**Kick-off: small FPV quadcopter for teaching**

Technical colleges and school flying clubs want a small quadcopter that is flown through video goggles and can be taken apart in class. We'll sell it ready to fly from our catalogue, about 100 a year. A pupil looking at it should see how loads run through its structure.

**Performance**
- 3.5-inch propellers, four-cell 14.8 V supply.
- Carries a 45 g action camera in its holder. All-up mass with it stays under 250 g, where stricter flying rules begin.
- Six minutes' flight at an average of 70 W.
- Total lift at least three times the all-up weight.
- Video camera adjustable from level to 35° up.
- With propellers on and action camera off, fits a case bay 240 wide, 220 long and 70 mm high.
- Survives a level 1 m fall onto turf.
- Flown outdoors on dry days, 0 to 40 °C.

**Must fit**
- Flight boards: M2 holes, 25.5 mm square.
- Motors: four M2 on a 9 mm circle.
- Video cameras: our 14 mm type with M2 side threads, and the 19 mm type that clubs own.
- Action camera holder: front holes 24 mm apart, rear holes 17 mm apart, 23 mm between the pairs.
- XT30 battery plug. USB-C for set-up without dismantling.

**Service**
The battery must disconnect without tools. A club must be able to change a motor, propeller or video antenna with hand tools and a soldering iron.

**Cost**
The catalogue price is €550, so parts and labour may reach €350, including the year's share of any tooling.

**Making**
We have a general workshop with lathes, mills, a router, a laser, a folding press and desktop printers. Outside we use moulders, foundries, composite and sheet cutters, printing bureaus, spring makers, circuit assemblers and the hobby wholesalers.

## Design

**What 250 g and six minutes leave me**

Six minutes at 70 W is 7.0 Wh. I don't want to drain a lithium pack below a fifth, so I need 8.75 Wh. At 14.8 V, 550 mAh gives 8.1 Wh, which is too little. A 650 mAh pack gives 9.6 Wh and weighs about 74 g. An 850 mAh pack would weigh about 97 g. My estimate is 180 g ready to fly, but a cautious count of every lead brings it to 193 g, or 238 g with the action camera. Another 23 g would break the limit, so 650 mAh it is.

At 238 g the craft weighs 2.33 N, so hover asks 0.58 N from each rotor. I take stock 1404 motors of 3,800 rpm/V, which give 2.5 mN·m per ampere: 15 mN·m lasting at 6 A and 30 at 12 A. The propeller drives straight off the bell. Four motors at 12 A would draw 48 A through a 30 A plug, so the controller limits the total and each gets 7.5 A at full throttle. That is 19 mN·m at 36,000 rpm, or 71 W at the shaft. With 40% rotor efficiency and a 0.0062 m² disc, momentum theory gives 2.3 N a rotor, about 9 N in all. By the same sum, hover needs about 5 mN·m at 18,000 rpm, a third of the lasting torque.

**Four discs around a narrow middle**

The propellers are 88.9 mm across. I set the motors 98 mm apart fore and aft, which leaves 9.1 mm between tips, and 120 mm apart across. A 98 mm square would be smaller, but its discs would cut into the battery deck. With 120 mm, the discs stay at least 2.5 mm outside the edges of a 26 mm deck (60 − 44.45 − 13). A 120 mm square would only lengthen the frame.

The pack lies flat on the deck, centred 2 mm behind the middle of the rotors. The video antenna is 75 mm long. Upright from its seat it would reach 81 mm, too high for the case; flat, it would trail in the grass. Raked at 45° it tops out at 60 mm, between the rear discs.

**The structure**

Carbon plates on standoffs are the obvious answer: stiff and cheap. But they would shade the receiver that I want under the deck, and they show a pupil little about load paths. A moulded frame with this much open space needs side cores. A €20,000 tool spread over 100 craft is €200 each, more than half the cost allowance. So the frame is a single print.

I fix the faces that must exist (floor, deck, four motor pads, camera ears, holder bosses) and the rooms that must stay empty (board bay, camera, motors, propeller sweep). A generative truss then joins the faces. Its struts are mostly 3 to 5 mm thick and blend smoothly at the junctions. Each arm has forked upper struts and a lower chord, side braces cross between front and rear arms, and under the discs the truss is cut off at 19 mm, rising to 21 mm beneath the tips, about 3 mm clear of the blades.

The sizing load is the fall. Stopping 2.33 N from 1 m within 10 mm of turf averages 233 N, or 58 N a foot if the floor, which lies level with the feet, takes none of it. At the thinner branch of the front lower chord the lever to the motor is 29 mm and the truss is 10.6 mm deep, so the chord force is 160 N. If that 3.3 × 3.1 mm branch took it all, it would see 20 MPa, against roughly 45 for PA12. That is the average; springy turf doubles it at the peak, to 40 MPa before bending. Each pad has its own foot below it, so the motor doesn't land on its screws.

I choose nylon powder printing in PA12. Filament would need supports all through the struts; powder needs none, and frames go in batches. Plain PA12 is easy to buy but not very stiff, which stays open.

**Filling a 22 mm bay**

There are 22 mm between floor and deck. One 34 mm FR4 board carries the flight controller and all four motor bridges. Separate boards would need another 4.6 mm for a board and its spacers, and only 3.8 mm remains between the transmitter's camera socket and the receiver's antenna above it. The board floats on silicone grommets, with the video transmitter over it.

No spanner reaches under the deck. The lower nuts therefore sit in hexagonal seats, and the M2 × 16 screws come up from below. The top nuts are knurled nylon, 8 mm across; their rims stand 3.75 mm outside the deck's edge, where a fingertip turns them. The motor-lead pads also lie outside that edge, so an iron reaches them from above.

Motor screws go in from below through 4.6 mm bores. An M2 × 5 through the 3 mm pad leaves 2 mm of thread in the motor's 2.4 mm base.

**Camera, antenna and pack**

The ears stand 19 mm apart for the larger cameras. A printed PETG adapter widens the 14 mm one. Two M2 screws clamp it: 50 N of preload at 0.2 friction and 1.5 mm radius holds 30 mN·m over both sides. A 2.9 g camera with its weight 3 mm off the axis asks about 9 in a 100 g landing. A second pair of screws stops the tilt at 0° and 40°.

A PETG tail mount holds the capacitor and the antenna, which snaps in sideways. A rubber pad under the pack stops it sliding, and a strap passes round pack and deck where the discs leave room.

The motor leads run inward between the upper and lower struts. The power leads are tied to a sunk bridge in the deck, so a pull never reaches the solder, and then pass over the pack's rear end. The XT30 joint lies on top of the pack, well above the blades: the strap holds the craft's half and leaves the pack's half free to pull.

**Order of work**

Motors go on first, then the lower nuts. The board is soldered to its power, capacitor and signal leads on the bench, slid in from the side and screwed from below. The capacitor and plug are led aft and the power leads tied. The tail mount slides in under the capacitor and the antenna snaps in. Next come the motor leads, while their pads are open, then transmitter, receiver and camera. Pad and propellers follow, and pack and strap are last, so that nobody screws blades onto a live motor. To change a motor, a club takes off the pack, peels the taped receiver off the deck, takes off the finger nuts and the transmitter, unsolders three leads and undoes four screws.

**Check against the brief**

- Mass: not shown; 238 g at worst is an estimate, only 12 g under the limit. To be weighed, and the frame lightened if it's over; a deck 1 mm thinner saves only about 1.5 g.
- Flight time: met at 70 W with a warm pack, using 73% of it. To be tested at 0 °C, where cells give less; if they fall short, a better cold-weather pack is needed. Hard flying is shorter.
- Lift: about 3.9 times the weight by estimate. To be tested.
- Tilt: met as drawn, 0 to 40° with the 14 mm camera in mid-slot, but level lies right on the stop and must be tried in print. The 19 mm camera's range is still to be drawn. At either end of the slots only half the range remains.
- Case: met, 209 × 192 × 62 mm in 240 × 220 × 70.
- Fall: not shown; peak stress with bending must be worked out, then tested. Landing on one foot quadruples the load and may break an arm, which means a new frame. If the level fall overloads the thin branch, it must grow.
- Heat: to be tested. The board relies on propeller wash; in still air at full load I expect well over 120 °C, so bench runs must be short. One that runs on could burn a pupil or start a fire, so the flight controller takes back the common throttle by its processor's temperature, starting at 80 °C and reaching idle at 100 °C; one motor cut alone would tip the craft over in flight. Even so, a craft throttled below hover comes down, so the pilot must land as soon as lift fades, and a full flight at 40 °C must show that the board stays under 80 °C. A board that hot still burns a finger, so it must cool before anyone reaches in.
- Interfaces: met with the 14 mm camera (holes: board 25.5, motor 9, holder 24, 17 and 23 mm); a straight USB-C plug 6.5 mm thick passes under it with only 0.4 mm to spare, or 1.6 mm with the camera level. A 19 mm camera fits the ears but hangs lower, so set-up then needs the camera level or an angled plug.
- Unplugging without tools: met. With the action camera aboard, the strap must be opened first.
- Motor and propeller changes: met, by the steps above and by two screws. Antenna: not shown; unplugging it in the 9 mm under the deck must be tried.
- Visible load paths: met; the truss is open on all sides.
- Cost: not costed; to be priced against €350 before release. Tool-free frame and brackets, stock motors and a single board serve it.

Weak spots still open: PA12's flexibility may trouble the gyro, which a flight log must show; a carbon-filled powder is the remedy if the receiver still works under it. One strut passes the board's corner by about 0.9 mm, and must move if the floating board can touch it. With the action camera aboard, the pack moves 25 mm aft, the rear motors carry about 56% of the weight, and the power leads have about 2 mm to spare; they must be lengthened if a trial pulls them taut.

design.py (build123d, millimetres) builds the pieces and their assembly, and ends with product, the parts list, where each made piece names the folder of its shop programs. Its other words: bodies: what moves as one, the first standing still; joins: how the copies of a body hold; joints: a tree, each at 0 in the pose drawn; holds_by: the pair that keeps a setting, or hand, or load; cables: drawn only; order: each copy with the way it comes from, and how far; show: about six seconds of the product at work; in_place: wound, tied or threaded where it sits; yearly: how many are made in a year; spec: the ratings, loads, sizes and flows of such a product; turn: leaves its place by turning; drives: what moves each axis; tools: tool points with their payload; balances: it walks, flies, swims or balances. Part 1 of 2:

FILE: design.py
import cmath
import functools
import math
from itertools import permutations

from build123d import *

# A 3.5-inch FPV quadcopter. +x is the tail, -y the craft's left, z = 0 the frame's underside.

# ---- Frame
MOTOR_X, MOTOR_Y, SEAT_Z = 49, 60, 9
PLATE, PLATE_EDGE = 3, 1  # deck, floor and motor pads; the deck's chamfer
DECK_FRONT, DECK_REAR, DECK_WIDTH, DECK_TOP, DECK_CORNER = -17, 42, 26, 28, 4
DECK_UNDER = DECK_TOP - PLATE
RAMP = [(-15.8, 26.4, 22.6), (-22.5, 23.8, 23.6)]  # from the deck down to the portal: x, middle z, width
FLOOR, FLOOR_CORNER, TAIL_WIDTH, TAIL_END = 32, 3, 16, 36  # the floor's underside and rear end
VENTS, VENT_WIDTH = [(-6.5, 16), (0, 22), (6.5, 16)], 3.2  # slots across the floor: x, length
BAY_FRONT = -18
STACK = 25.5  # the 25.5 x 25.5 M2 pattern of flight boards
M2, M2_CLEAR, M2_MEDIUM, M2_PILOT, M2_PITCH, LEAD_IN = 2, 2.2, 2.4, 1.6, 0.4, 3.2
HEAD_ROOM, PAN_HEAD, SINK, NUT, THIN_NUT, NUT_FLATS, NUT_PLAY = 4.6, 1.6, 1.8, 1.6, 1, 4, 0.3
NUT_SEAT, NUT_SEAT_HEIGHT = 6.8, 1  # keeps each board nut from turning, where no spanner has room
PAD, MOTOR_CIRCLE = 13.6, 9  # four M2 on a 9 mm circle: the face of 14xx motors
RELIEF, RELIEF_DEPTH = 4.6, 2.2  # for the shaft's clip
MOTOR_ROOM = [(0, 0), (6.6, 0), (17, 6), (17, 10), (42.2, 10), (48, 16), (0, 16)]  # kept free over each seat for bell and propeller: radius, height
BOSS_X, BOSS_SPAN, BOSS, BOSS_DEPTH = -30, 24, 7, 6  # with the deck holes, the face for an action camera's holder
DECK_HOLE_X, DECK_HOLE_SPAN = BOSS_X + 23, 17
SLOT_X, DECK_SLOT, BRIDGE = 38, (4.4, 9, 1.2), (4.6, 1.8)  # a sunk bridge across the slot takes the power leads' tie: its width and height
USB_X, USB_POCKET = -14.4, (12, 11, 1.4)  # the socket hangs under the board, over a pocket in the floor's front edge
EAR_GAP, EAR = 19, 2.8  # 19 mm micro camera bay
EAR_WEBS = (1.5, 1.9)  # under the screw heads at the lower and the upper slot
EAR_OUTLINE = [(-44.7, 14.6), (-34, 14.6), (-31, 19), (-31, 26.8), (-35, 26.8), (-44.7, 25.3)]
EAR_SLOT_X, EAR_SLOT_Z, EAR_SLOT, EAR_RECESS = -39, (18, 23), (6, M2_MEDIUM), (7.8, 4.2)

# Knots of the truss on the right side: x, y, z, thickness, and the way of that thickness where it isn't square to the struts.
KNOTS = {
    "apex": (-19.5, 0, 23.6, 7.1, (1, 0, 0)),
    "heel": (-19.3, 11.6, 3.6, 5.4),
    "shoulder": (-26.6, 12.2, 22.6, 7.3, (0, 0.4, 1.5)),
    "cheek": (-34.3, 11.4, 19.4, 4.7, (0.2, 0.8, 0.3)),
    "collar": (-27.5, 20.8, 18.3, 6.5, (-0.1, 0.5, 1.2)),
    "front fork": (-33.4, 30.8, 15.5, 7.6, (-0.4, -0.6, 1.2)),
    "front knee": (-33.9, 51.6, 9.3, 6.3, (-1.4, 0.5, 0.7)),
    "front chord fork": (-27.6, 31.2, 1.9, 4.9),
    "front ankle": (-37.3, 41.4, 2.2, 4.9),
    "front wrist": (-49.3, 52.4, 8.1, 4.9),
    "front pad": (-MOTOR_X, MOTOR_Y, 4.2, 9.5, (0, 0, 1)),
    "cross": (-1.3, 40.3, 11.2, 3.7),
    "rear shoulder": (30.2, 13.1, 19.5, 8.9, (-1.3, 0.7, 1)),
    "haunch": (34.9, 17.7, 16.4, 9.1, (1.3, -0.3, 0.2)),
    "tail": (32.9, 8.8, 2.1, 5.5),
    "upright head": (37.7, 25, 15.7, 7.7, (1.3, -0.1, 0.1)),
    "rear fork": (41.1, 34.9, 15.2, 4.7),
    "upright foot": (38.3, 29.8, 2.1, 4.8, (-0.6, 0.4, 0.9)),
    "rear knee": (38.3, 53.8, 8.7, 6.2, (1.8, 1.1, 0.8)),
    "rear pad": (MOTOR_X, MOTOR_Y, 4.4, 10, (0, 0, 1)),
}
# Struts from a knot to a knot or to a free end, through oval sections: x, y, z, width, height.
STRUTS = [
    # portal, ear roots and stays
    ("apex", (-21.5, 8, 23.4, 9.5, 7.6), "shoulder"),
    ("apex", (-19.9, 6.9, 14, 3.4, 3.9), (-19.9, 9.5, 10, 3.8, 3.4), "heel"),
    ("heel", (-26.1, 11.9, 9.6, 2.8, 3.4), (-28.2, 11.3, 12.5, 3.2, 3.2), "cheek"),
    ("heel", (-13.8, 12.5, 1.5, 6.9, 3.7), (-9.6, 12.6, 1.4, 3, 1.7)),
    ("shoulder", (-31.3, 11.2, 22.6, 4.8, 7.9), "cheek"),
    ("cheek", (-37, 11, 21, 2.6, 9.4), (-38.3, 10.5, 20.3, 1.2, 5.9)),
    # front arm
    ("shoulder", (-27.3, 17.9, 19.6, 12.4, 6.7), "collar"),
    ("collar", (-31, 24.6, 16.4, 12.7, 7.4), "front fork"),
    ("front fork", (-37.1, 30.4, 10, 4.9, 4.4), (-37.3, 35.5, 6.3, 3.9, 3.6), "front ankle"),
    ("front fork", (-39.4, 38.3, 14.7, 4.5, 4), (-46, 46.6, 12, 4.3, 4.6), "front wrist"),
    ("front fork", (-30.7, 38.6, 14.6, 4.7, 4.4), (-32.4, 46.3, 12.7, 4.3, 4.5), "front knee"),
    ("heel", (-20.3, 19.4, 1.2, 7.5, 3.8), (-24.6, 24.8, 1.5, 5.9, 4.2), "front chord fork"),
    ("front chord fork", (-34.2, 37.4, 1.2, 4.3, 4.3), "front ankle"),
    ("front chord fork", (-29, 38.6, 4, 3.3, 3.1), (-31.1, 44.6, 4.3, 3.5, 3.4), "front knee"),
    ("front ankle", (-44.2, 46, 5.1, 3.1, 3.2), "front wrist"),
    ("front ankle", (-42, 51, 1.2, 4.5, 3.8), (-42.8, 51.3, 0.8, 4.4, 3.5), "front pad"),
    ("front wrist", (-51.9, 55, 6.7, 5.1, 5.9), "front pad"),
    ("front knee", (-39.2, 59, 7.6, 7.1, 6.1), "front pad"),
    ("front pad", (-52.5, 64, 4.8, 5.6, 6.6), (-53.4, 64.7, 8.5, 4.8, 4.6), (-53.2, 64.5, 11.9, 4.5, 4)),
    # side brace
    ("collar", (-18, 25.5, 16.3, 3.3, 3.2), (-5.3, 36.7, 12.5, 3.4, 3.4), "cross"),
    ("front knee", (-27.4, 52.3, 9.3, 4.2, 4.2), (-7.7, 43.2, 10.6, 3.4, 3.3), "cross"),
    ("cross", (3.4, 36.2, 12.3, 3.6, 3.6), (19.1, 22.5, 16.4, 3.4, 3.4), "rear shoulder"),
    ("cross", (6.9, 43.5, 10.3, 3.2, 3.3), (31, 52.6, 7.8, 4.3, 4.5), "rear knee"),
    # rear shoulder, with its props to floor and deck; the first stands clear of the board, which floats on its grommets
    ("rear shoulder", (23.7, 11.4, 13, 4.5, 4.5), (21, 12.7, 4.8, 3.7, 4.3), (13.9, 15.1, 1.4, 3.5, 3.9), (9.9, 13.5, 1.3, 2, 2.4)),
    ("rear shoulder", (31.8, 9.5, 24.1, 12.6, 6.3), (31.7, 9, 27.3, 12.6, 4.7)),
    ("rear shoulder", (33.7, 15.6, 19.2, 9.5, 7), "haunch"),
    ("haunch", (33.1, 11.5, 10.8, 4.2, 4.2), (33.5, 9.3, 7.7, 4.1, 4.3), "tail"),
    ("tail", (27.4, 5.2, 1.4, 6, 3.3), (23.3, 3.9, 1.4, 2.8, 1.3)),
    # rear arm
    ("haunch", (36.1, 21.4, 17.4, 8, 5.4), "upright head"),
    ("upright head", (39.5, 29.5, 16.4, 7.3, 5.1), "rear fork"),
    ("upright head", (36.9, 25.3, 10.8, 2.6, 3), (38.8, 27.4, 7, 3.2, 2.8), "upright foot"),
    ("rear fork", (46.1, 41.7, 12.7, 4.8, 4.8), (50.5, 49.7, 9.1, 4.9, 4.9), (52.4, 53.8, 7.1, 4.9, 5.4), "rear pad"),
    ("rear fork", (38.5, 41.6, 14.3, 3.8, 3.8), (38.5, 48.7, 12.5, 3.5, 4), "rear knee"),
    ("tail", (33.9, 15.1, 1.5, 7.4, 4.2), (36, 21.8, 1.4, 6.5, 4.2), "upright foot"),
    ("upright foot", (34.5, 37.5, 2.2, 3.7, 3.6), (37.5, 47.6, 5.1, 3.5, 3.6), "rear knee"),
    ("upright foot", (42.8, 37.4, 2.2, 4.4, 4), (44.9, 51.5, 1.1, 4.3, 4), "rear pad"),
    ("rear knee", (41.2, 59, 7.2, 6.6, 6.5), "rear pad"),
    ("rear pad", (52.5, 64, 4.8, 5.5, 6.9), (53.3, 64.6, 8.8, 5, 4.6), (53.3, 64.5, 11.8, 4.5, 4)),
]
SWELL, POLE = 0.76, 0.62  # the cage stands off the middle of a strut and of a knot by these shares of a section's size and of a knot's thickness
# Bezier control points from five evenly spaced points of a quartic
QUARTIC = [[w / 36 for w in row] for row in ((36, 0, 0, 0, 0), (-39, 144, -108, 48, -9), (26, -128, 240, -128, 26), (-9, 48, -108, 144, -39), (0, 0, 0, 0, 36))]

# ---- Motor 1404, from its seat up; the two on the right are like those on the left
BELL, BELL_LOW, BELL_RIM, BELL_TOP, HUB = 19.9, 4, 11.5, 13.6, 7.6
SPOKES, SPOKE, FORK_R, FORK_ANGLE = 5, 1.2, 5.6, 21
SPOKE_BEVEL, SCOOP, SCOOP_R, SCOOP_DEPTH = 0.4, 3.2, 4.9, 0.6  # the windows' edges; a ball cutter's scoop in each spoke's root
SHAFT, PROP_SHAFT, SHAFT_TIP = 2, 1.5, 17.6
PROP_SCREWS = 5  # T-mount: M2 screws 5 apart round a 1.5 shaft
FOOT, TUBE, TUBE_TOP = 2.4, 6.2, 9.8
BEARING, BEARING_WIDTH, BEARING_Z = 5, 2.5, (0.8, 7.3)  # MR52ZZ
TEETH, STATOR, STATOR_Z, STATOR_HEIGHT, TOOTH = 9, 14, 5, 4, 1.2
COIL_ROOT, COIL_WIRE, COIL_BUILD = 3.9, 0.33, (0.7, 0.6, 0.95, 0.8, 1.15, 0.95, 1.15)  # crests and hollows of the turns along a tooth
POLES, AIR_GAP, MAGNET, FLUX_WALL = 12, 0.2, 1, 0.55
FLUX_BORE = STATOR + 2 * (AIR_GAP + MAGNET)
SHIM, CLIP = 0.2, 0.3
BELL_TURN = (23, -14, 40, 14)

# ---- Propeller 3.5 x 2.5 inch
PROP, PROP_PITCH, BLADES, PROP_HUB, PROP_HUB_HEIGHT = 88.9, 63.5, 3, 9.6, 5.5
BLADE = [(3.8, 4.2, 1.3, 0), (8, 7, 1.2, 0.3), (14, 10.4, 1.1, 0.7), (22, 11.6, 0.95, 0.8), (31, 10.2, 0.8, 0.2), (39, 7.2, 0.65, -1), (PROP / 2 - 0.2, 3, 0.5, -2.4)]  # radius, chord, thickness, sweep
ROOT_ANGLE = 36

# ---- Boards, camera and battery
BOARD, BOARD_THICK, BOARD_HOLE = 34, 1.6, 3
GROMMET, GROMMET_LIP, SPACER = 4.4, 1.8, 3
KNURL, KNURL_HEIGHT, KNURL_NECK = 8, 2, 2.6  # DIN 466 M2
BOARD_Z = PLATE + NUT + GROMMET_LIP
BOARD_TOP = BOARD_Z + BOARD_THICK
SPACER_Z = BOARD_TOP + GROMMET_LIP
VTX, VTX_THICK, VTX_Z, UFL_Y = 30, 1, SPACER_Z + SPACER, 4.2
STACK_SCREW, MOTOR_SCREW, HUB_SCREW, SMALL_SCREW, STOP_SCREW = 16, 5, 8, 6, 4
PHASE_PITCH, PHASE_Y, PHASE_HOLE = 3.5, 15.4, 1  # six motor pads along each side of the board
POWER_X, POWER_Y, POWER_HOLE = 14.6, 7.4, 2  # battery pads at its rear edge
VIDEO_PADS = [(15.25, -2.75 + 1.5 * k) for k in range(4)]  # 5 V, ground and a serial pair
CAP_PADS, CAP_HOLE = [(15.6, -10.4), (15.6, 10.4)], 0.8  # plus and minus, each beside the battery's like pole
RADIO_PADS = [(-8 + 1.5 * k, 8) for k in range(4)]
CAP, CAP_LENGTH, CAP_X, CAP_Z, CAP_LEGS = 10, 16, 23, 11.4, 5
RECEIVER, RECEIVER_X, TAPE = 10, -11.5, 0.8
MOUNT_X, MOUNT_LENGTH, MOUNT_WIDTH, MOUNT_SCREWS = 26.5, 6, 13.6, 8.8  # the tail mount's saddle
BOOM, BOOM_TOP, DUCT, DUCT_Z = 7, 6.6, 2.6, 4  # its boom, with a duct that passes the antenna's lead and U.FL plug
LEAD_NOTCH = 1.6  # from the duct through the antenna's seat, where the lead leaves the stem
CLIP_LENGTH, CLIP_BACK, CLIP_LIP, CLIP_MOUTH = 9, 3, 2.2, 2  # its open clip: along the antenna, behind and ahead of the antenna's axis, between the lips
PLAY, GLUE_GAP, SQUEEZE = 0.3, 0.3, 0.4  # on the diameter: a slip fit, round the capacitor, on the antenna's soft sleeve
ANTENNA, ANTENNA_X, ANTENNA_Z, ANTENNA_LENGTH, RAKE = 3, 45, 6.3, 75, 45
CAMERA, CAMERA_DEPTH, LENS, LENS_LENGTH = 14, 10, 11, 7  # 14 mm nano camera
ADAPTER_WALL, ADAPTER_WEB = 1.2, 0.9
TILT, STOP_RISE = 20, 5.1  # the camera tilts this far each way, until a second screw, in the upper slot, bears on the rib between the slots
BATTERY, BATTERY_CORNER = (60, 31, 25), 3
BATTERY_X = 2  # amid the rotors, with the strap round its middle; behind an action camera's holder the pack lies 25 further aft and the strap 15, and the same leads reach
GRIP, GRIP_X, GRIP_CORNER, GRIP_NOTCH = (50, 22, 1.5), 10, 3, 7  # carries the pack in both places; two notches leave the holder's holes free
BATTERY_Z = DECK_TOP + GRIP[2]
BATTERY_TOP = BATTERY_Z + BATTERY[2]
STRAP, STRAP_THICK = 15, 1
XT30, XT30_CORNER, XT30_LENGTH, XT30_GRIP, XT30_POLES, XT30_FIT = (5.2, 10.2), 1.4, 10, 6, 5, 0.06
PLUG_AHEAD = 5  # of the strap's front edge: the leads' spare length, which the pack takes up when it lies aft
PLUG_X, PLUG_Z = BATTERY_X - STRAP / 2 - PLUG_AHEAD + XT30_LENGTH, BATTERY_TOP + XT30[0] / 2  # on top of the pack, far over the propellers: the craft's half under the strap, the pack's half free to pull
BALANCE, BALANCE_PITCH, BALANCE_Z = (7.5, 14.8, 4), 2.5, BATTERY_Z + BATTERY[2] / 2  # JST-XH, five poles, under the strap on the pack's right side
TIE, TIE_THICK, TIE_HEAD = 2.5, 1, (4.4, 4.4, 3.4)  # cable tie on the power leads

# ---- Wires: outside diameters, and the middle of each motor's three leads on the right side (x, y, z, pitch)
PHASE_WIRE, POWER_WIRE, LEG_WIRE, SIGNAL_WIRE, COAX = 1.3, 2.7, 0.9, 0.7, 1.1
FRONT_LEADS = [(-42.5, 52, 10.2, 1.4), (-38, 46.5, 8.7, 1.4), (-31, 40.5, 8.6, 1.4), (-23, 36.5, 8.4, 1.7), (-14, 31, 8.8, 2.4), (-7, 22.5, 9.2, 3.2)]
REAR_LEADS = [(42.8, 51.8, 10.1, 1.4), (40.2, 46.5, 9, 1.4), (35.5, 40, 8.2, 1.4), (27, 35, 7.5, 1.7), (17, 30, 7.4, 2.1), (7.5, 22.5, 8.6, 3.1)]

CORNERS = ((-1, -1), (-1, 1), (1, 1), (1, -1))  # front left, front right, rear right, rear left
PADS = [Location((a * MOTOR_X, b * MOTOR_Y, SEAT_Z), math.degrees(math.atan2(b * MOTOR_Y, a * MOTOR_X))) for a, b in CORNERS]
ROTORS = [Location(pad.position, turn) for pad, turn in zip(PADS, BELL_TURN)]
POSTS = [(a * STACK / 2, b * STACK / 2) for a, b in CORNERS]
MOTOR_HOLES = PolarLocations(MOTOR_CIRCLE / 2, 4, 45).locations
HOLDER_HOLES = [(x, side * span / 2) for x, span in ((BOSS_X, BOSS_SPAN), (DECK_HOLE_X, DECK_HOLE_SPAN)) for side in (1, -1)]
CAMERA_AT = Location((EAR_SLOT_X, 0, EAR_SLOT_Z[0]), (0, TILT, 0))
STOP_X, STOP_Z = -STOP_RISE * math.sin(math.radians(TILT)), STOP_RISE * math.cos(math.radians(TILT))  # in the adapter
AFT, FORE = Rot(0, 90, 0), Rot(0, -90, 0)
ANTENNA_AT = Location((ANTENNA_X, 0, ANTENNA_Z), (0, 90 - RAKE, 0))
BALANCE_AT = Location(Plane((BATTERY_X, BATTERY[1] / 2, BALANCE_Z), x_dir=(-1, 0, 0), z_dir=(0, 1, 0)))
MOUNT_HOLES = [(MOUNT_X, side * MOUNT_SCREWS / 2) for side in (1, -1)]
UP, DOWN = (Align.CENTER, Align.CENTER, Align.MIN), (Align.CENTER, Align.CENTER, Align.MAX)


def truss_cage():
    """The truss as a cage of quads: a four-sided sleeve on each strut; at a knot the sleeves meet between two poles."""
    points, quads, knots, sleeves, quarter = [], [], {}, [], math.pi / 2

    def vertex(point):
        points.append(point)
        return len(points) - 1

    def phase(loop, ring):
        """How far a loop of four vertices is turned about a section."""
        return cmath.phase(sum(complex(*(points[v].dot(u.normalized()) for u in ring[1:])) * (-1j) ** k for k, v in enumerate(loop)))

    for side in (1, -1):
        for strut in STRUTS:
            rows = [KNOTS.get(row, row) for row in strut]
            line, rings = [Vector(row[0], side * row[1], row[2]) for row in rows], []
            for k, row in enumerate(strut):
                if row not in KNOTS:
                    along = (line[min(k + 1, len(line) - 1)] - line[k - 1]).normalized()
                    across = (Vector(0, 0, 1).cross(along) if abs(along.Z) < 0.8 else along.cross(Vector(1, 0, 0)).cross(along)).normalized()
                    rings.append((line[k], across * row[3] * SWELL, along.cross(across) * row[4] * SWELL))
            sleeves.append({"rings": rings})
            for end in (end for end in (0, -1) if strut[end] in KNOTS):
                given = tuple((x, side * y, z) for x, y, z in rows[end][4:])
                knots.setdefault((tuple(line[end]), rows[end][3], given), []).append((sleeves[-1], end))

    for (centre, thick, given), arms in knots.items():
        centre = Vector(centre)
        way = lambda arm: (arm[0]["rings"][arm[1]][0] - centre).normalized()
        normal = lambda order: sum((way(a).cross(way(b)) for a, b in zip(order, order[1:] + order[:1])), Vector())
        axis = (Vector(given[0]) if given else max((normal([arms[0], *rest]) for rest in permutations(arms[1:])), key=abs)).normalized()
        first = way(arms[0]).cross(axis)
        arms.sort(key=lambda arm: math.atan2(first.cross(way(arm).cross(axis)).dot(axis), first.dot(way(arm).cross(axis))))
        poles, crotches = [vertex(centre + axis * thick * POLE * k) for k in (1, -1)], []
        for a, b in zip(arms, arms[1:] + arms[:1]):
            angle = math.acos(way(a).dot(way(b))) if way(a).cross(way(b)).dot(axis) > 0 else math.pi
            crotch = Vector()
            for arm, other, turn in ((a, b, 1), (b, a, -1)):
                middle, wide, high = arm[0]["rings"][arm[1]]
                flank = (way(arm).cross(way(other)).cross(way(arm)) if angle < 1 else axis.cross(way(arm)) * turn).normalized()
                half = math.hypot(wide.dot(flank), high.dot(flank))
                crotch += flank * half + way(arm) * 0.8 * min(half / math.tan(angle / 2), abs(middle - centre))
            crotches.append(vertex(centre + crotch / 2))
        for k, (sleeve, end) in enumerate(arms):
            sleeve[end] = [poles[0], crotches[k - 1], poles[1], crotches[k]][::1 if end == 0 else -1]

    for sleeve in sleeves:
        rings, loops = sleeve["rings"], [sleeve[0]]
        for k, ring in enumerate(rings):
            turn = phase(loops[-1], ring)
            if -1 in sleeve:
                turn += math.remainder(phase(sleeve[-1], ring) - turn, quarter) / (len(rings) - k + 1)
            loops.append([vertex(ring[0] + ring[1] * math.cos(turn + i * quarter) + ring[2] * math.sin(turn + i * quarter)) for i in range(4)])
        if -1 in sleeve:
            shift = round((turn - phase(sleeve[-1], rings[-1])) / quarter) % 4
            loops.append(sleeve[-1][shift:] + sleeve[-1][:shift])
        else:
            quads.append(loops[-1])
        quads += [[a[i - 1], a[i], b[i], b[i - 1]] for a, b in zip(loops, loops[1:]) for i in range(4)]
    return points, quads


def blend(points, weights):
    return tuple(sum(p[i] * w for p, w in zip(points, weights)) for i in range(3))


def mean(points):
    return blend(points, [1 / len(points)] * len(points))


def neighbours(quads):
    around = {}
    for quad in quads:
        for k in range(4):
            around.setdefault(quad[k - 1], []).append((quad[k], quad))
    return around


def subdivide(points, quads):
    """One Catmull-Clark step. Each quad gives four that lie as it does."""
    edge, around = lambda a, b: frozenset((a, b)), neighbours(quads)
    new, beside = {quad: mean([points[v] for v in quad]) for quad in quads}, {}
    for v, ring in around.items():
        n = len(ring)
        new[v] = blend([points[v], mean([points[w] for w, _ in ring]), mean([new[quad] for _, quad in ring])], [(n - 2) / n, 1 / n, 1 / n])
        for w, quad in ring:
            beside.setdefault(edge(v, w), []).extend((points[v], new[quad]))
    new.update({key: mean(four) for key, four in beside.items()})
    number, finer = {key: k for k, key in enumerate(new)}, []
    for quad in quads:
        a, b, c, d = quad
        grid = [[number[key] for key in row] for row in ((a, edge(a, d), d), (edge(a, b), quad, edge(c, d)), (b, edge(b, c), c))]
        finer += [(grid[i][j], grid[i + 1][j], grid[i + 1][j + 1], grid[i][j + 1]) for i in (0, 1) for j in (0, 1)]
    return list(new.values()), finer


def skin(points, quads):
    """The cage subdivided twice and faired: the control net of one smooth patch for each of its quads."""
    points, quads = subdivide(*subdivide([tuple(p) for p in points], [tuple(quad) for quad in quads]))
    around = neighbours(quads)
    points = [blend([p, mean([points[w] for w, _ in around[v]])], [1 / 3, 2 / 3]) for v, p in enumerate(points)]
    controls = lambda five: [blend(five, row) for row in QUARTIC]
    for start in range(0, len(quads), 16):
        grid = {}
        for k, quad in enumerate(quads[start:start + 16]):
            i, j = k // 8 * 2 + k // 2 % 2, k // 4 % 2 * 2 + k % 2
            grid.update(zip(((i, j), (i + 1, j), (i + 1, j + 1), (i, j + 1)), quad))
        yield [controls(column) for column in zip(*(controls([points[grid[i, j]] for i in range(5)]) for j in range(5)))]


def polar(radius, angle):
    return radius * math.cos(math.radians(angle)), radius * math.sin(math.radians(angle))


def frame_deck():
    with BuildPart() as deck:
        with BuildSketch(Plane.XY.offset(DECK_TOP)):
            with Locations(((DECK_FRONT + DECK_REAR) / 2, 0)):
                RectangleRounded(DECK_REAR - DECK_FRONT, DECK_WIDTH, DECK_CORNER)
        extrude(amount=-PLATE)
        chamfer(deck.edges().filter_by(Plane.XY), PLATE_EDGE)
        for x, z, width in RAMP:
            with BuildSketch(Plane.YZ.offset(x)):
                with Locations((0, z)):
                    RectangleRounded(width, PLATE, 1.3)
        loft()
        with Locations((0, 0, DECK_UNDER)):
            Box(-2 * BAY_FRONT, DECK_WIDTH, PLATE, align=DOWN, mode=Mode.SUBTRACT)
    return deck.part


def frame_floor():
    with BuildPart() as floor:
        with BuildSketch() as plan:
            RectangleRounded(FLOOR, FLOOR, FLOOR_CORNER)
            with Locations((TAIL_END / 2, 0)):
                RectangleRounded(TAIL_END, TAIL_WIDTH, FLOOR_CORNER)
            fillet([v for v in plan.vertices() if math.dist((v.X, abs(v.Y)), (FLOOR / 2, TAIL_WIDTH / 2)) < 0.01], 4)
            for x, length in VENTS:
                with Locations((x, 0)):
                    SlotOverall(length, VENT_WIDTH, rotation=90, mode=Mode.SUBTRACT)
        extrude(amount=PLATE)
        chamfer(floor.edges().filter_by(Plane.XY), 0.7)
        with BuildSketch(Plane.XY.offset(PLATE)):
            with Locations((-FLOOR / 2, 0)):
                RectangleRounded(*USB_POCKET[:2], 1)
        extrude(amount=-USB_POCKET[2], mode=Mode.SUBTRACT)
        with BuildSketch(Plane.XY.offset(PLATE + NUT_SEAT_HEIGHT)):
            with Locations(*POSTS):
                Circle(NUT_SEAT / 2)
        extrude(amount=-PLATE)
    return floor.part


def frame_ears():
    with BuildPart() as ears:
        with BuildSketch(Plane.XZ.offset(EAR_GAP / 2)) as side:
            Polygon(*EAR_OUTLINE, align=None)
            fillet([v for v in side.vertices() if v.X < BOSS_X - BOSS / 2], 3.4)
        extrude(amount=EAR)
        fillet(ears.faces().sort_by(Axis.Y)[0].edges(), 1.5)
        fillet(ears.faces().sort_by(Axis.Y)[-1].edges(), 0.6)
        mirror(about=Plane.XZ)
    return ears.part


def frame_bosses():
    with BuildPart() as bosses:
        with BuildSketch(Plane.XY.offset(DECK_TOP)):
            with Locations(*HOLDER_HOLES[:2]):
                Circle(BOSS / 2)
        extrude(amount=-BOSS_DEPTH - 1)
        fillet(bosses.edges().group_by(Axis.Z)[0], 2.4)
        fillet(bosses.edges().group_by(Axis.Z)[-1], 0.5)
        with Locations((BOSS_X, 0, DECK_TOP)):
            Box(BOSS, EAR_GAP, DECK_TOP, align=DOWN, mode=Mode.SUBTRACT)
    return bosses.part


def frame_pads():
    with BuildPart() as pads:
        with Locations(*PADS):
            Cylinder(PAD / 2, PLATE, align=DOWN)
        fillet(pads.edges().filter_by(GeomType.CIRCLE), 0.3)  # small, so that the screw heads bear all round
    return pads.part


def frame_rooms():
    """What the truss keeps clear of: the ground, the deck's top, the bay, the tail mount's way in, the camera, the motors and the propellers."""
    with BuildPart() as rooms:
        Box(3 * MOTOR_X, 3 * MOTOR_Y, PLATE, align=DOWN)
        with Locations((0, 0, DECK_TOP - PLATE_EDGE / 2)):
            Box(3 * MOTOR_X, DECK_WIDTH, PLATE, align=UP)
        with Locations((BAY_FRONT / 2, 0, PLATE)):
            Box(-BAY_FRONT, BOARD + 2, DECK_UNDER - PLATE, align=UP)
        with Locations((MOUNT_X - MOUNT_LENGTH, 0, PLATE)):
            Box(3 * MOUNT_LENGTH, MOUNT_WIDTH + 0.8, CAP_Z, align=(Align.MIN, Align.CENTER, Align.MIN))
        with Locations((EAR_SLOT_X, 0, EAR_SLOT_Z[1])):
            Box(20, EAR_GAP, 20)
        with BuildSketch(*[Plane(pad * Rot(90, 0, 0)) for pad in PADS]):
            Polygon(*MOTOR_ROOM, align=None)
        for pad, profile in zip(PADS, list(rooms.pending_faces)):
            revolve(profile, Axis(pad.position, (0, 0, 1)))
        with Locations(*PADS), Locations((PAD / 2, 0)):  # the nose ends level with the seat
            Box(PAD / 2, PAD, PLATE, align=UP)
    return rooms.part


@functools.cache
def make_frame():
    """One print: a generative truss between floor, deck, motor pads and camera ears."""
    with BuildPart() as frame:
        add(Solid(Shell([Face.make_bezier_surface(net) for net in skin(*truss_cage())])))
        add(frame_rooms(), mode=Mode.SUBTRACT)
        add([frame_deck(), frame_floor(), frame_pads(), frame_ears(), frame_bosses()])
        with BuildPart(mode=Mode.SUBTRACT):
            # motor faces: screw holes, bores for heads and driver from below, relief for the clip
            with Locations(*PADS):
                Cylinder(RELIEF / 2, RELIEF_DEPTH, align=DOWN)
                with Locations(*MOTOR_HOLES):
                    Cylinder(M2_MEDIUM / 2, PLATE, align=DOWN)
                    with Locations((0, 0, -PLATE)):
                        Cylinder(HEAD_ROOM / 2, SEAT_Z, align=DOWN)
            # screws of the boards and of the tail mount: heads sunk in the floor
            with Locations(*POSTS, *MOUNT_HOLES):
                Cylinder(HEAD_ROOM / 2, SINK, align=UP)
                Cylinder(M2_MEDIUM / 2, PLATE, align=UP)
            with BuildSketch(Plane.XY.offset(PLATE)):
                with Locations(*POSTS):
                    RegularPolygon((NUT_FLATS + NUT_PLAY) / 2, 6, major_radius=False)
            extrude(amount=PLATE)
            # camera slots, recessed outside
            with BuildSketch(Plane.XZ):
                with Locations(*[(EAR_SLOT_X, z) for z in EAR_SLOT_Z]):
                    SlotOverall(*EAR_SLOT)
            extrude(amount=EAR_GAP / 2 + EAR, both=True)
            for z, web in zip(EAR_SLOT_Z, EAR_WEBS):
                with BuildSketch(Plane.XZ.offset(EAR_GAP / 2 + web), Plane.XZ.offset(-EAR_GAP / 2 - web - EAR)):
                    with Locations((EAR_SLOT_X, z)):
                        SlotOverall(*EAR_RECESS)
                extrude(amount=EAR)
            # deck slot and the pilot holes for an action camera's holder
            with BuildSketch(Plane.XY.offset(DECK_TOP)):
                with Locations((SLOT_X, 0)):
                    RectangleRounded(*DECK_SLOT)
                with Locations(*HOLDER_HOLES):
                    Circle(M2_PILOT / 2)
            extrude(amount=-BOSS_DEPTH)
            with Locations(*HOLDER_HOLES), Locations((0, 0, DECK_TOP)):
                Cone(0, LEAD_IN / 2, LEAD_IN / 2, align=DOWN)
        with BuildSketch(Plane.YZ.offset(SLOT_X)):
            with Locations((0, DECK_UNDER + BRIDGE[1] / 2)):
                RectangleRounded(*BRIDGE, 0.7)
        extrude(amount=DECK_SLOT[0] / 2, both=True)
    return frame.part


def make_motor_base():
    with BuildPart() as base:
        with BuildSketch():
            Circle(TUBE / 2 + 0.8)
            with PolarLocations(0, 2, 45, 180):
                SlotCenterToCenter(MOTOR_CIRCLE, 3.6)
            with Locations(*MOTOR_HOLES):
                Circle(M2 / 2, mode=Mode.SUBTRACT)
        extrude(amount=FOOT)
        Cylinder(TUBE / 2 + 0.3, STATOR_Z, align=UP)
        Cylinder(TUBE / 2, TUBE_TOP, align=UP)
        Cylinder(BEARING / 2 - 0.3, TUBE_TOP, align=UP, mode=Mode.SUBTRACT)
        Cylinder(BEARING / 2, BEARING_Z[0] + BEARING_WIDTH, align=UP, mode=Mode.SUBTRACT)
        with Locations((0, 0, BEARING_Z[1])):
            Cylinder(BEARING / 2, BEARING_WIDTH, align=UP, mode=Mode.SUBTRACT)
    return base.part


def make_stator_stack():
    with BuildPart() as stack:
        with BuildSketch(Plane.XY.offset(STATOR_Z)):
            Circle(STATOR / 2)
            Circle(STATOR / 2 - 0.5, mode=Mode.SUBTRACT)
            with PolarLocations(STATOR / 2, TEETH, 180 / TEETH):
                Rectangle(2, 1.1, mode=Mode.SUBTRACT)
            with PolarLocations(STATOR / 2 - 2.2, TEETH):
                Rectangle(4, TOOTH)
            Circle(TUBE / 2 + 0.7)
            Circle(TUBE / 2, mode=Mode.SUBTRACT)
        extrude(amount=STATOR_HEIGHT)
    return stack.part


def make_winding():
    """Nine coils of enamelled copper, with the ring of their links and lead ends below."""
    with BuildPart() as coil:
        for k, build in enumerate(COIL_BUILD):
            with BuildSketch(Plane.YZ.offset(COIL_ROOT + k * COIL_WIRE)):
                with Locations((0, STATOR_Z + STATOR_HEIGHT / 2)):
                    RectangleRounded(TOOTH + 2 * build, STATOR_HEIGHT + 2.4 * build, build + 0.3)
            extrude(amount=COIL_WIRE)
        with Locations((0, 0, STATOR_Z)):
            Box(STATOR, TOOTH, STATOR_HEIGHT, align=UP, mode=Mode.SUBTRACT)
    with BuildPart() as winding:
        with PolarLocations(0, TEETH):
            add(coil.part)
        with BuildSketch(Plane.XY.offset(STATOR_Z - 1.8)):
            Circle(5.8)
            Circle(4.6, mode=Mode.SUBTRACT)
        extrude(amount=0.9)
    return winding.part


def make_bearing_outer():
    with BuildPart() as ring:
        Cylinder(BEARING / 2, BEARING_WIDTH, align=UP)
        Cylinder(BEARING / 2 - 0.45, BEARING_WIDTH, align=UP, mode=Mode.SUBTRACT)
        with Locations((0, 0, 0.15)):  # shields and balls
            Cylinder(BEARING / 2, BEARING_WIDTH - 0.3, align=UP)
        Cylinder(SHAFT / 2 + 0.48, BEARING_WIDTH, align=UP, mode=Mode.SUBTRACT)
    return ring.part


def make_bearing_inner():
    with BuildPart() as ring:
        Cylinder(SHAFT / 2 + 0.45, BEARING_WIDTH, align=UP)
        Cylinder(SHAFT / 2, BEARING_WIDTH, align=UP, mode=Mode.SUBTRACT)
    return ring.part


def make_bell():
    """A barrel-shaped skirt under five forked and bevelled spokes, with four propeller threads in the hub."""
    flux, rim, under = FLUX_BORE / 2 + FLUX_WALL, BELL / 2 - 0.75, BELL_RIM - 0.7
    with BuildPart() as spokes:
        with BuildSketch(Plane.XY.offset(under)):
            Circle(HUB / 2 - 0.1)
            with PolarLocations(0, SPOKES):
                SlotCenterPoint((FORK_R - 1.2, 0), (FORK_R - 0.2, 0), 1.7)
                for side in (1, -1):
                    root, tip = Vector(FORK_R, 0), Vector(polar(BELL / 2, side * FORK_ANGLE))
                    SlotCenterPoint((root + tip) / 2, tip, SPOKE)
            offset(amount=0.6)  # the cutter's radius in the windows' corners
            offset(amount=-0.6)
        extrude(amount=BELL_TOP - under)
        with BuildSketch(Plane.XZ):
            Polygon((HUB / 2 - 0.5, BELL_RIM), (6.5, BELL_RIM), (8.2, under), (rim + 0.1, under), (rim + 0.1, BELL_RIM + 0.4), (rim - 0.6, BELL_RIM + 1.1), (FORK_R, BELL_TOP - 0.4), (HUB / 2 - 0.5, BELL_TOP - 0.4), align=None)
        revolve(axis=Axis.Z, mode=Mode.INTERSECT)
        root, tip = Vector(FORK_R, 0, BELL_TOP - 0.4), Vector(*polar(BELL / 2, FORK_ANGLE), BELL_RIM + 0.8)
        with BuildPart(mode=Mode.PRIVATE) as cutter:  # bevels both flanks of a fork, and scoops out its root
            with BuildSketch(Plane(root, x_dir=(tip - root).cross(Vector(0, 0, 1)), z_dir=tip - root)):
                with GridLocations(SPOKE + 0.2, 0, 2, 1):
                    RegularPolygon(SPOKE_BEVEL, 4)
            extrude(amount=abs(tip - root))
            mirror(about=Plane.XZ)
            with Locations((SCOOP_R, 0, root.Z + SCOOP / 2 - SCOOP_DEPTH)):
                Sphere(SCOOP / 2)
        with PolarLocations(0, SPOKES):
            add(cutter.part, mode=Mode.SUBTRACT)
    with BuildPart() as bell:
        with BuildSketch(Plane.XZ):
            with BuildLine():
                ThreePointArc((rim, BELL_LOW), (BELL / 2, (BELL_LOW + BELL_RIM) / 2), (rim, BELL_RIM))
                Polyline((rim, BELL_RIM), (8.1, BELL_RIM), (8.1, TUBE_TOP), (flux, TUBE_TOP), (flux, BELL_LOW), (rim, BELL_LOW))
            make_face()
            Polygon((SHAFT / 2, TUBE_TOP), (1.4, TUBE_TOP), (1.4, under), (HUB / 2, under), (HUB / 2, BELL_TOP - 0.2), (HUB / 2 - 0.2, BELL_TOP),
                    (1.35, BELL_TOP), (1.35, BELL_TOP - 0.5), (SHAFT / 2, BELL_TOP - 0.5), align=None)
        revolve(axis=Axis.Z)
        add(spokes.part)
        with Locations((0, 0, BELL_TOP)), PolarLocations(PROP_SCREWS / 2, 4):
            CounterSinkHole(M2 / 2, M2 / 2 + 0.08, BELL_TOP - TUBE_TOP, 90)
    return bell.part


def make_flux_ring():
    with BuildPart() as ring:
        with BuildSketch(Plane.XY.offset(TUBE_TOP)):
            Circle(FLUX_BORE / 2 + FLUX_WALL)
            Circle(FLUX_BORE / 2, mode=Mode.SUBTRACT)
        extrude(amount=-STATOR_HEIGHT - 1.8)
    return ring.part


def make_magnet():
    with BuildPart() as magnet:
        with BuildSketch(Plane.XZ):
            with Locations((FLUX_BORE / 2 - MAGNET / 2, STATOR_Z + STATOR_HEIGHT / 2)):
                Rectangle(MAGNET, STATOR_HEIGHT + 0.6)
        revolve(axis=Axis.Z, revolution_arc=0.85 * 360 / POLES)
    return magnet.part


def make_motor_shaft():
    groove = BEARING_Z[0] - SHIM
    with BuildPart() as shaft:
        with BuildSketch(Plane.XZ):
            Polygon((0, -0.3), (SHAFT / 2, -0.3), (SHAFT / 2, groove - CLIP), (0.75, groove - CLIP), (0.75, groove), (SHAFT / 2, groove), (SHAFT / 2, BELL_TOP - 0.5),
                    (1.35, BELL_TOP - 0.5), (1.35, BELL_TOP), (PROP_SHAFT / 2, BELL_TOP), (PROP_SHAFT / 2, SHAFT_TIP - 0.3), (PROP_SHAFT / 2 - 0.3, SHAFT_TIP), (0, SHAFT_TIP), align=None)
        revolve(axis=Axis.Z)
    return shaft.part


def make_shaft_washer():
    with BuildPart() as washer:
        with BuildSketch(Plane.XY.offset(BEARING_Z[0])):
            Circle(1.45)
            Circle(SHAFT / 2 + 0.02, mode=Mode.SUBTRACT)
        extrude(amount=-SHIM)
    return washer.part


def make_shaft_clip():
    with BuildPart() as clip:
        with BuildSketch(Plane.XY.offset(BEARING_Z[0] - SHIM)):
            Circle(1.7)
            Circle(0.75, mode=Mode.SUBTRACT)
            Polygon((0, 0), polar(3, -50), polar(3, 50), align=None, mode=Mode.SUBTRACT)
        extrude(amount=-CLIP)
    return clip.part


@functools.cache
def make_propeller_ccw():
    """Three cambered blades of even pitch; turning anticlockwise from above, it lifts."""
    with BuildPart() as blade:
        for radius, chord, thick, sweep in BLADE:
            angle = min(math.degrees(math.atan(PROP_PITCH / (2 * math.pi * radius))), ROOT_ANGLE)
            with BuildSketch(Plane.YZ.offset(radius)):
                with BuildSketch(mode=Mode.PRIVATE) as foil:
                    with BuildLine():
                        nose, tail = (chord / 2, 0), (-chord / 2, 0)
                        Spline(nose, (0.2 * chord, 0.9 * thick), (-0.2 * chord, 0.7 * thick), (-chord / 2, 0.2), tangents=((0, 1), (-1, -0.2)))
                        Line((-chord / 2, 0.2), tail)
                        Spline(tail, (0, 0.05 * thick), nose, tangents=((1, 0.05), (1, 0.4)))
                    make_face()
                with Locations(Location((sweep, PROP_HUB_HEIGHT / 2 - 0.2), angle)):
                    add(foil.sketch)
        loft()
    with BuildPart() as propeller:
        Cylinder(PROP_HUB / 2, PROP_HUB_HEIGHT, align=UP)
        with PolarLocations(0, BLADES, 90):
            add(blade.part)
        with BuildSketch():
            Circle(PROP_SHAFT / 2)
            with PolarLocations(PROP_SCREWS / 2, 2):
                Circle(M2_CLEAR / 2)
        extrude(amount=PROP_HUB_HEIGHT, mode=Mode.SUBTRACT)
    return propeller.part


def make_propeller_cw():
    with BuildPart() as propeller:
        mirror(make_propeller_ccw(), about=Plane.XZ)
    return propeller.part


def pan_screw(length):
    """ISO 7045 M2."""
    with BuildPart() as screw:
        Cylinder(M2, PAN_HEAD, align=UP)
        fillet(screw.edges().sort_by(Axis.Z)[-1], 0.9)
        with BuildSketch(Plane.XY.offset(PAN_HEAD)):
            with PolarLocations(0, 2, angular_range=180):
                Rectangle(2, 0.5)
        extrude(amount=-1.1, mode=Mode.SUBTRACT)
        Cylinder(M2 / 2, length, align=DOWN)
        chamfer(screw.edges().sort_by(Axis.Z)[0], 0.24)
    return screw.part


def make_motor_screw():
    return pan_screw(MOTOR_SCREW)


def make_stack_screw():
    return pan_screw(STACK_SCREW)


def make_hub_screw():
    return pan_screw(HUB_SCREW)


def cap_screw(length):
    """ISO 4762 M2."""
    with BuildPart() as screw:
        Cylinder(1.9, M2, align=UP)
        fillet(screw.edges().sort_by(Axis.Z)[-1], 0.2)
        with BuildSketch(Plane.XY.offset(M2)):
            RegularPolygon(0.75, 6, major_radius=False)
        extrude(amount=-1.1, mode=Mode.SUBTRACT)
        Cylinder(M2 / 2, length, align=DOWN)
        chamfer(screw.edges().sort_by(Axis.Z)[0], 0.24)
    return screw.part


def make_camera_screw():
    return cap_screw(SMALL_SCREW)


def make_stop_screw():
    return cap_screw(STOP_SCREW)


def make_mount_screw():
    """Cuts its own thread in plastic."""
    with BuildPart() as screw:
        Cylinder(1.9, 1.66, align=UP)
        fillet(screw.edges().sort_by(Axis.Z)[-1], 0.8)
        with BuildSketch(Plane.XY.offset(1.66)):
            with PolarLocations(0, 2, angular_range=180):
                Rectangle(2, 0.5)
        extrude(amount=-1.1, mode=Mode.SUBTRACT)
        Cylinder(M2 / 2, SMALL_SCREW - 1.6, align=DOWN)
        with Locations((0, 0, -SMALL_SCREW)):
            Cone(0.2, M2 / 2, 1.6, align=UP)
    return screw.part


def m2_nut(height):
    with BuildPart() as nut:
        with BuildSketch():
            RegularPolygon(NUT_FLATS / 2, 6, major_radius=False)
            Circle(M2 / 2, mode=Mode.SUBTRACT)
        extrude(amount=height)
    return nut.part


def make_nut():
    return m2_nut(NUT)


def make_thin_nut():
    return m2_nut(THIN_NUT)


def make_knurled_nut():
    """DIN 466 M2: its rim stands out past the deck's edge, where a fingertip turns it."""
    with BuildPart() as nut:
        Cylinder(KNURL / 4, KNURL_NECK, align=UP)
        with Locations((0, 0, KNURL_NECK)):
            Cylinder(KNURL / 2, KNURL_HEIGHT, align=UP)
        Hole(M2 / 2)
    return nut.part


def make_grommet():
    with BuildPart() as grommet:
        with Locations((0, 0, -GROMMET_LIP), (0, 0, BOARD_THICK)):
            Cylinder(GROMMET / 2, GROMMET_LIP, align=UP)
        fillet(grommet.edges().filter_by(GeomType.CIRCLE), 0.3)
        Cylinder(BOARD_HOLE / 2, BOARD_THICK, align=UP)
        Hole(M2 / 2 + 0.03)
    return grommet.part


def make_spacer():
    with BuildPart() as spacer:
        Cylinder(2, SPACER, align=UP)
        Hole(M2_CLEAR / 2)
    return spacer.part


def make_control_board():
    """Flight controller and four motor bridges on one board."""
    with BuildPart() as board:
        with BuildSketch():
            RectangleRounded(BOARD, BOARD, (BOARD - STACK) / 2)
            with Locations(*POSTS):
                Circle(BOARD_HOLE / 2, mode=Mode.SUBTRACT)
            with GridLocations(PHASE_PITCH, 2 * PHASE_Y, 6, 2):
                Circle(PHASE_HOLE / 2, mode=Mode.SUBTRACT)
            with Locations((POWER_X, POWER_Y), (POWER_X, -POWER_Y)):
                Circle(POWER_HOLE / 2, mode=Mode.SUBTRACT)
            with Locations(*CAP_PADS):
                Circle(CAP_HOLE / 2, mode=Mode.SUBTRACT)
        extrude(amount=BOARD_THICK)
    return board.part


def make_video_transmitter():
    with BuildPart() as transmitter:
        with BuildSketch():
            RectangleRounded(VTX, VTX, (VTX - STACK) / 2)
            with Locations(*POSTS):
                Circle(M2_CLEAR / 2, mode=Mode.SUBTRACT)
        extrude(amount=VTX_THICK)
        with BuildSketch(Plane.XY.offset(VTX_THICK)):  # shield, clear of the nuts
            RectangleRounded(19, 19, 2)
        extrude(amount=2)
        with BuildSketch(Plane.XY.offset(VTX_THICK + 2)):  # cooling ribs
            with GridLocations(3, 0, 6, 1):
                Rectangle(1.2, 16)
        extrude(amount=1)
        with Locations((2 - VTX / 2, 0, VTX_THICK)):  # camera socket
            Box(3, 9, 1.6, align=UP)
        with Locations((VTX / 2 - 2, -0.5, VTX_THICK)):  # supply and serial socket
            Box(4, 6, 2.6, align=UP)
        with Locations((VTX / 2 - 2, UFL_Y, VTX_THICK)):  # U.FL antenna socket
            Cylinder(1.2, 2, align=UP)
    return transmitter.part


def make_antenna():
    """A 5.8 GHz dipole on a screened stem, which lifts it to the height of the pack's top, far behind pack and leads."""
    with BuildPart() as antenna:
        Cylinder(ANTENNA / 2, ANTENNA_LENGTH - 2, align=UP)
        with Locations((0, 0, ANTENNA_LENGTH)):
            Cylinder(2.4, 16, align=DOWN)
        fillet(antenna.edges().sort_by(Axis.Z)[-1], 1.8)
    return antenna.part


def make_capacitor():
    with BuildPart() as can:
        Cylinder(CAP / 2, CAP_LENGTH, align=UP)
        fillet(can.edges().filter_by(GeomType.CIRCLE), 0.6)
    return can.part


def make_tail_mount():
    # Stands on the floor's tail: an open saddle for the capacitor, and a boom with a raked clip that the antenna snaps into sideways
    front, rake = MOUNT_X - MOUNT_LENGTH / 2, math.radians(RAKE)

    def clip(along, behind):
        point = (ANTENNA_AT * Pos(behind, 0, along)).position
        return point.X, point.Z

    def down_to(z, behind):
        return clip((z - clip(0, behind)[1]) / math.sin(rake), behind)

    with BuildPart() as mount:
        with BuildSketch(Plane.XZ) as side:
            Polygon((front, PLATE), down_to(PLATE, CLIP_BACK), clip(CLIP_LENGTH, CLIP_BACK), clip(CLIP_LENGTH, -CLIP_LIP), down_to(BOOM_TOP, -CLIP_LIP), (front, BOOM_TOP), align=None)
            fillet(side.vertices().sort_by(Axis.X)[-1], 1)
        extrude(amount=BOOM / 2, both=True)
        with BuildSketch(Plane.XY.offset(PLATE)):
            with Locations((MOUNT_X, 0)):
                RectangleRounded(MOUNT_LENGTH, MOUNT_WIDTH, 1)
        extrude(amount=CAP_Z - PLATE)
        with BuildSketch(Plane.YZ.offset(CAP_X)):
            with Locations((0, CAP_Z)):
                Circle((CAP + GLUE_GAP) / 2)
        extrude(amount=CAP_LENGTH + 1, mode=Mode.SUBTRACT)
        with Locations((front, 0, DUCT_Z)):
            Box(ANTENNA_X - front - 0.5, DUCT, CAP_Z, align=(Align.MIN, Align.CENTER, Align.MIN), mode=Mode.SUBTRACT)
            Box(ANTENNA_X - front + COAX / 2, LEAD_NOTCH, CAP_Z, align=(Align.MIN, Align.CENTER, Align.MIN), mode=Mode.SUBTRACT)
        with BuildSketch(Plane(ANTENNA_AT)):  # the clip's bore, and its mouth with a lead-in
            Circle((ANTENNA - SQUEEZE) / 2)
            half = [(0, CLIP_MOUTH / 2), (-ANTENNA / 2, CLIP_MOUTH / 2), (-CLIP_LIP, (ANTENNA + PLAY) / 2)]
            Polygon(*half, *[(x, -y) for x, y in half[::-1]], align=None)
        extrude(amount=CLIP_LENGTH, mode=Mode.SUBTRACT)
        with Locations(*MOUNT_HOLES):
            Cylinder(M2_PILOT / 2, CAP_Z, align=UP, mode=Mode.SUBTRACT)
    return mount.part


def make_lead_tie():
    """Over the deck's bridge and round both power leads: it takes every pull off the board."""
    top, bottom = DECK_UNDER + BRIDGE[1], DECK_UNDER - POWER_WIRE
    with BuildPart() as tie:
        with BuildSketch(Plane.YZ):
            with Locations((0, (top + bottom) / 2)):
                RectangleRounded(2 * (POWER_WIRE + TIE_THICK), top - bottom + 2 * TIE_THICK, 2 * TIE_THICK)
                RectangleRounded(2 * POWER_WIRE, top - bottom, TIE_THICK, mode=Mode.SUBTRACT)
        extrude(amount=TIE / 2, both=True)
        with Locations((0, 0, bottom)):
            Box(*TIE_HEAD, align=DOWN)
    return tie.part


def make_receiver():
    """Hangs from its foam tape, ceramic antenna down."""
    with BuildPart() as receiver:
        Box(RECEIVER - 1, RECEIVER - 1, TAPE, align=DOWN)
        with Locations((0, 0, -TAPE)):
            Box(RECEIVER, RECEIVER, 2, align=DOWN)
        with Locations((-2.5, -2.5, -TAPE)):
            Box(3, 3, 5, align=DOWN)
    return receiver.part


def make_camera():
    """Looks along -x; the origin is on the axis of its side threads."""
    with BuildPart() as camera:
        Box(CAMERA_DEPTH, CAMERA, CAMERA)
        fillet(camera.edges().filter_by(Axis.X), 1.5)
        with BuildSketch(Plane.XY):
            front = -CAMERA_DEPTH / 2
            Polygon((front, 0), (front, 4.2), (front - 3, 4.2), (front - 3.6, LENS / 2), (front - LENS_LENGTH + 0.4, LENS / 2), (front - LENS_LENGTH, LENS / 2 - 0.4),
                    (front - LENS_LENGTH, 4), (front - LENS_LENGTH + 0.6, 4), (front - LENS_LENGTH + 0.6, 0), align=None)
        revolve(axis=Axis.X)
        with Locations(*[Location((0, side * CAMERA / 2, 0), (-90 * side, 0, 0)) for side in (1, -1)]):
            Cylinder(M2 / 2, 2.8, align=DOWN, mode=Mode.SUBTRACT)
    return camera.part


def make_lens_glass():
    with BuildPart() as glass:
        with BuildSketch(Plane.XY):
            with BuildLine():
                back = -CAMERA_DEPTH / 2 - LENS_LENGTH + 0.6
                Polyline((back - 1, 0), (back, 0), (back, 4), (back - 0.2, 4))
                TangentArc((back - 1, 0), (back - 0.2, 4), tangent=(0, 1))
            make_face()
        revolve(axis=Axis.X)
    return glass.part


def make_camera_adapter():
    # Widens the 14 mm camera to the 19 mm between the ears
    window = CAMERA + PLAY
    with BuildPart() as adapter:
        with BuildSketch(Plane.YZ):
            RectangleRounded(EAR_GAP, window + 2 * ADAPTER_WALL, 1.6)
            RectangleRounded(window, window, 1.4, mode=Mode.SUBTRACT)
        extrude(amount=CAMERA_DEPTH / 2, both=True)
        chamfer(adapter.edges().filter_by(Plane.YZ), 0.3)
        with BuildSketch(Plane.XZ):
            with Locations((0, 0), (STOP_X, STOP_Z)):
                Circle(M2_CLEAR / 2)
        extrude(amount=EAR_GAP / 2, both=True, mode=Mode.SUBTRACT)
        with BuildSketch(Plane.XZ):  # pockets for the tilt stops' nuts, which the camera shuts in
            with Locations((STOP_X, STOP_Z)):
                RegularPolygon((NUT_FLATS + NUT_PLAY) / 2, 6, major_radius=False)
        extrude(amount=EAR_GAP / 2 - ADAPTER_WEB, both=True, mode=Mode.SUBTRACT)
    return adapter.part


def make_grip_pad():
    with BuildPart() as pad:
        with BuildSketch():
            RectangleRounded(*GRIP[:2], GRIP_CORNER)
            for side in (1, -1):
                SlotCenterPoint((DECK_HOLE_X - GRIP_X, side * GRIP[1] / 2), (DECK_HOLE_X - GRIP_X, side * DECK_HOLE_SPAN / 2), GRIP_NOTCH, mode=Mode.SUBTRACT)
        extrude(amount=GRIP[2])
    return pad.part


def make_battery():
    with BuildPart() as battery:
        Box(*BATTERY, align=UP)
        fillet(battery.edges().filter_by(Axis.X), BATTERY_CORNER)
        fillet(battery.edges().filter_by(Plane.YZ), 1.5)
    return battery.part

def make_strap():
    """Rubber-faced hook-and-loop webbing round deck, battery and both plugs, its end lapped over the top and the left side."""
    with BuildSketch() as held:
        with Locations((0, DECK_UNDER + PLATE / 2)):
            RectangleRounded(DECK_WIDTH, PLATE, PLATE_EDGE)
        with Locations((0, BATTERY_Z + BATTERY[2] / 2)):
            RectangleRounded(*BATTERY[1:], BATTERY_CORNER)
        with Locations((0, PLUG_Z)):
            RectangleRounded(*XT30[::-1], XT30_CORNER)
        with Locations(((BATTERY[1] + BALANCE[2]) / 2, BALANCE_Z)):
            RectangleRounded(BALANCE[2], BALANCE[1], 0.5)
    with BuildSketch() as inside:
        make_hull(held.edges())
    with BuildPart() as strap:
        with BuildSketch(Plane.YZ):
            offset(inside.sketch, 2 * STRAP_THICK)
            with Locations((XT30[1] / 4, BATTERY_Z + BATTERY_CORNER)):
                Rectangle(BATTERY[1], 2 * BATTERY[2], align=(Align.MAX, Align.MIN), mode=Mode.INTERSECT)
            offset(inside.sketch, STRAP_THICK, mode=Mode.ADD)
            add(inside.sketch, mode=Mode.SUBTRACT)
        extrude(amount=STRAP / 2, both=True)
    return strap.part


def make_power_plug():
    """The craft's half of the XT30."""
    with BuildPart() as plug:
        with BuildSketch():
            RectangleRounded(*XT30, XT30_CORNER)
        extrude(amount=XT30_LENGTH)
        with BuildSketch(Plane.XY.offset(XT30_LENGTH)):
            RectangleRounded(XT30[0] - 1.4, XT30[1] - 1.4, 1)
        extrude(amount=-5.5, mode=Mode.SUBTRACT)
    return plug.part


def make_battery_plug():
    with BuildPart() as plug:
        with BuildSketch():
            RectangleRounded(XT30[0] - 1.4 + XT30_FIT, XT30[1] - 1.4 + XT30_FIT, 1)
        extrude(amount=-5.3)
        with BuildSketch():
            RectangleRounded(*XT30, XT30_CORNER)
        extrude(amount=XT30_GRIP)
    return plug.part


def make_balance_plug():
    with BuildPart() as plug:
        Box(*BALANCE, align=UP)
        fillet(plug.edges().filter_by(Axis.X), 0.5)
        with Locations((-BALANCE[0] / 2, 0, BALANCE[2] / 2)), GridLocations(0, BALANCE_PITCH, 1, 5):
            Box(4, 1.2, 1.6, mode=Mode.SUBTRACT)
    return plug.part


if __name__ == "__main__":
    base, stack, winding, outer, inner = make_motor_base(), make_stator_stack(), make_winding(), make_bearing_outer(), make_bearing_inner()
    bell, flux_ring, magnet, shaft, washer, clip = make_bell(), make_flux_ring(), make_magnet(), make_motor_shaft(), make_shaft_washer(), make_shaft_clip()
    propeller_cw, propeller_ccw = make_propeller_cw(), make_propeller_ccw()
    motor_screw, stack_screw, hub_screw, camera_screw, stop_screw = make_motor_screw(), make_stack_screw(), make_hub_screw(), make_camera_screw(), make_stop_screw()
    mount_screw, nut, thin_nut, knurled_nut, grommet, spacer = make_mount_screw(), make_nut(), make_thin_nut(), make_knurled_nut(), make_grommet(), make_spacer()
    head_down, on_ears = Rot(180, 0, 0), [Location((0, side * EAR_GAP / 2, 0), (-90 * side, 0, 0)) for side in (1, -1)]
    assembly = Compound(children=[
        Location() * make_frame(),  # Frame-1
        *[pad * base for pad in PADS],  # Motor base
        *[pad * stack for pad in PADS],  # Motor stator
        *[pad * winding for pad in PADS],  # Motor winding
        *[pad * Pos(0, 0, z) * outer for pad in PADS for z in BEARING_Z],  # Bearing outer ring
        *[rotor * Pos(0, 0, z) * inner for rotor in ROTORS for z in BEARING_Z],  # Bearing inner ring
        *[rotor * bell for rotor in ROTORS],  # Motor bell
        *[rotor * flux_ring for rotor in ROTORS],  # Rotor flux ring
        *[rotor * Rot(0, 0, k * 360 / POLES) * magnet for rotor in ROTORS for k in range(POLES)],  # Rotor magnet
        *[rotor * shaft for rotor in ROTORS],  # Motor shaft
        *[rotor * washer for rotor in ROTORS],  # Shaft washer
        *[rotor * clip for rotor in ROTORS],  # Shaft clip
        *[pad * hole * Pos(0, 0, -PLATE) * head_down * motor_screw for pad in PADS for hole in MOTOR_HOLES],  # Motor screw
        *[rotor * Pos(0, 0, BELL_TOP) * propeller_cw for rotor in ROTORS[0::2]],  # Propeller CW
        *[rotor * Pos(0, 0, BELL_TOP) * propeller_ccw for rotor in ROTORS[1::2]],  # Propeller CCW
        *[rotor * Pos(side * PROP_SCREWS / 2, 0, BELL_TOP + PROP_HUB_HEIGHT) * hub_screw for rotor in ROTORS for side in (1, -1)],  # Hub screw
        *[Pos(x, y, SINK) * head_down * stack_screw for x, y in POSTS],  # Stack screw
        *[Pos(x, y, PLATE) * nut for x, y in POSTS],  # Stack nut
        *[Pos(x, y, BOARD_Z) * grommet for x, y in POSTS],  # Grommet
        Pos(0, 0, BOARD_Z) * make_control_board(),  # Control board-1
        *[Pos(x, y, SPACER_Z) * spacer for x, y in POSTS],  # Spacer
        Pos(0, 0, VTX_Z) * make_video_transmitter(),  # Video transmitter-1
        *[Pos(x, y, VTX_Z + VTX_THICK) * knurled_nut for x, y in POSTS],  # Stack knurled nut
        Location() * make_tail_mount(),  # Tail mount-1
        *[Pos(x, y, SINK) * head_down * mount_screw for x, y in MOUNT_HOLES],  # Mount screw
        Pos(CAP_X, 0, CAP_Z) * AFT * make_capacitor(),  # Capacitor-1
        ANTENNA_AT * make_antenna(),  # Video antenna-1
        Pos(RECEIVER_X, 0, DECK_UNDER) * make_receiver(),  # Receiver-1
        CAMERA_AT * make_camera(),  # Camera-1
        CAMERA_AT * make_lens_glass(),  # Camera lens-1
        CAMERA_AT * make_camera_adapter(),  # Camera adapter-1
        *[CAMERA_AT * ear * Pos(0, 0, EAR_WEBS[0]) * camera_screw for ear in on_ears],  # Camera screw
        *[CAMERA_AT * Pos(STOP_X, 0, STOP_Z) * ear * Pos(0, 0, EAR_WEBS[1]) * stop_screw for ear in on_ears],  # Tilt stop screw
        *[CAMERA_AT * Pos(STOP_X, 0, STOP_Z) * ear * Pos(0, 0, -ADAPTER_WEB - THIN_NUT) * thin_nut for ear in on_ears],  # Tilt stop nut
        Pos(GRIP_X, 0, DECK_TOP) * make_grip_pad(),  # Grip pad-1
        Pos(BATTERY_X, 0, BATTERY_Z) * make_battery(),  # Battery-1
        Pos(BATTERY_X, 0, 0) * make_strap(),  # Battery strap-1
        Pos(SLOT_X, 0, 0) * make_lead_tie(),  # Lead tie-1
        Pos(PLUG_X, 0, PLUG_Z) * FORE * make_power_plug(),  # Power plug-1
        Pos(PLUG_X - XT30_LENGTH, 0, PLUG_Z) * FORE * make_battery_plug(),  # Battery plug-1
        BALANCE_AT * make_balance_plug(),  # Balance plug-1
    ])

ROTOR_NAMES = ("front left", "front right", "rear right", "rear left")
MOTOR = "brushless outrunner motor 1404 3800 KV, 9 slots 12 poles, 14.8 V 12 A 180 W, sensorless"
PACK = "lithium polymer battery 4S 14.8 V 0.65 Ah 9.6 Wh 75C, with XT30 and balance plug"
FPV_CAMERA = "digital FPV camera 14 mm"
CHARCOAL = "#2c2f35 plastic"


def copies(name, count, group=0):
    """The names of that many copies of a piece, in the given group of so many."""
    return [f"{name}-{group * count + k + 1}" for k in range(count)]


def stator(k):
    return [*(f"{name}-{k + 1}" for name in ("Motor base", "Motor stator", "Motor winding")), *copies("Bearing outer ring", 2, k)]


def rotor(k):
    return [*(f"{name}-{k + 1}" for name in ("Motor bell", "Rotor flux ring", "Motor shaft", "Shaft washer", "Shaft clip")), *copies("Bearing inner ring", 2, k), *copies("Rotor magnet", POLES, k)]


def propeller(k):
    return f"Propeller {'CCW' if k % 2 else 'CW'}-{k // 2 + 1}"


def m2_thread(start, end):
    return {"male": False, "d": M2, "pitch": M2_PITCH, "from": list(start), "to": list(end)}


def step(names, way, travel):
    return {"put": names, "from": way, "travel": travel}


def into_bay(names, lift):
    """In from the left side, lifted so far, then down into place."""
    return {"put": names, "path": [[0, 0, lift], [0, -90, 0]]}


def wire(d, colour, *points):
    return {"d": d, "finish": f"{colour} rubber", "through": [["frame", [round(v, 2) for v in point]] for point in points]}
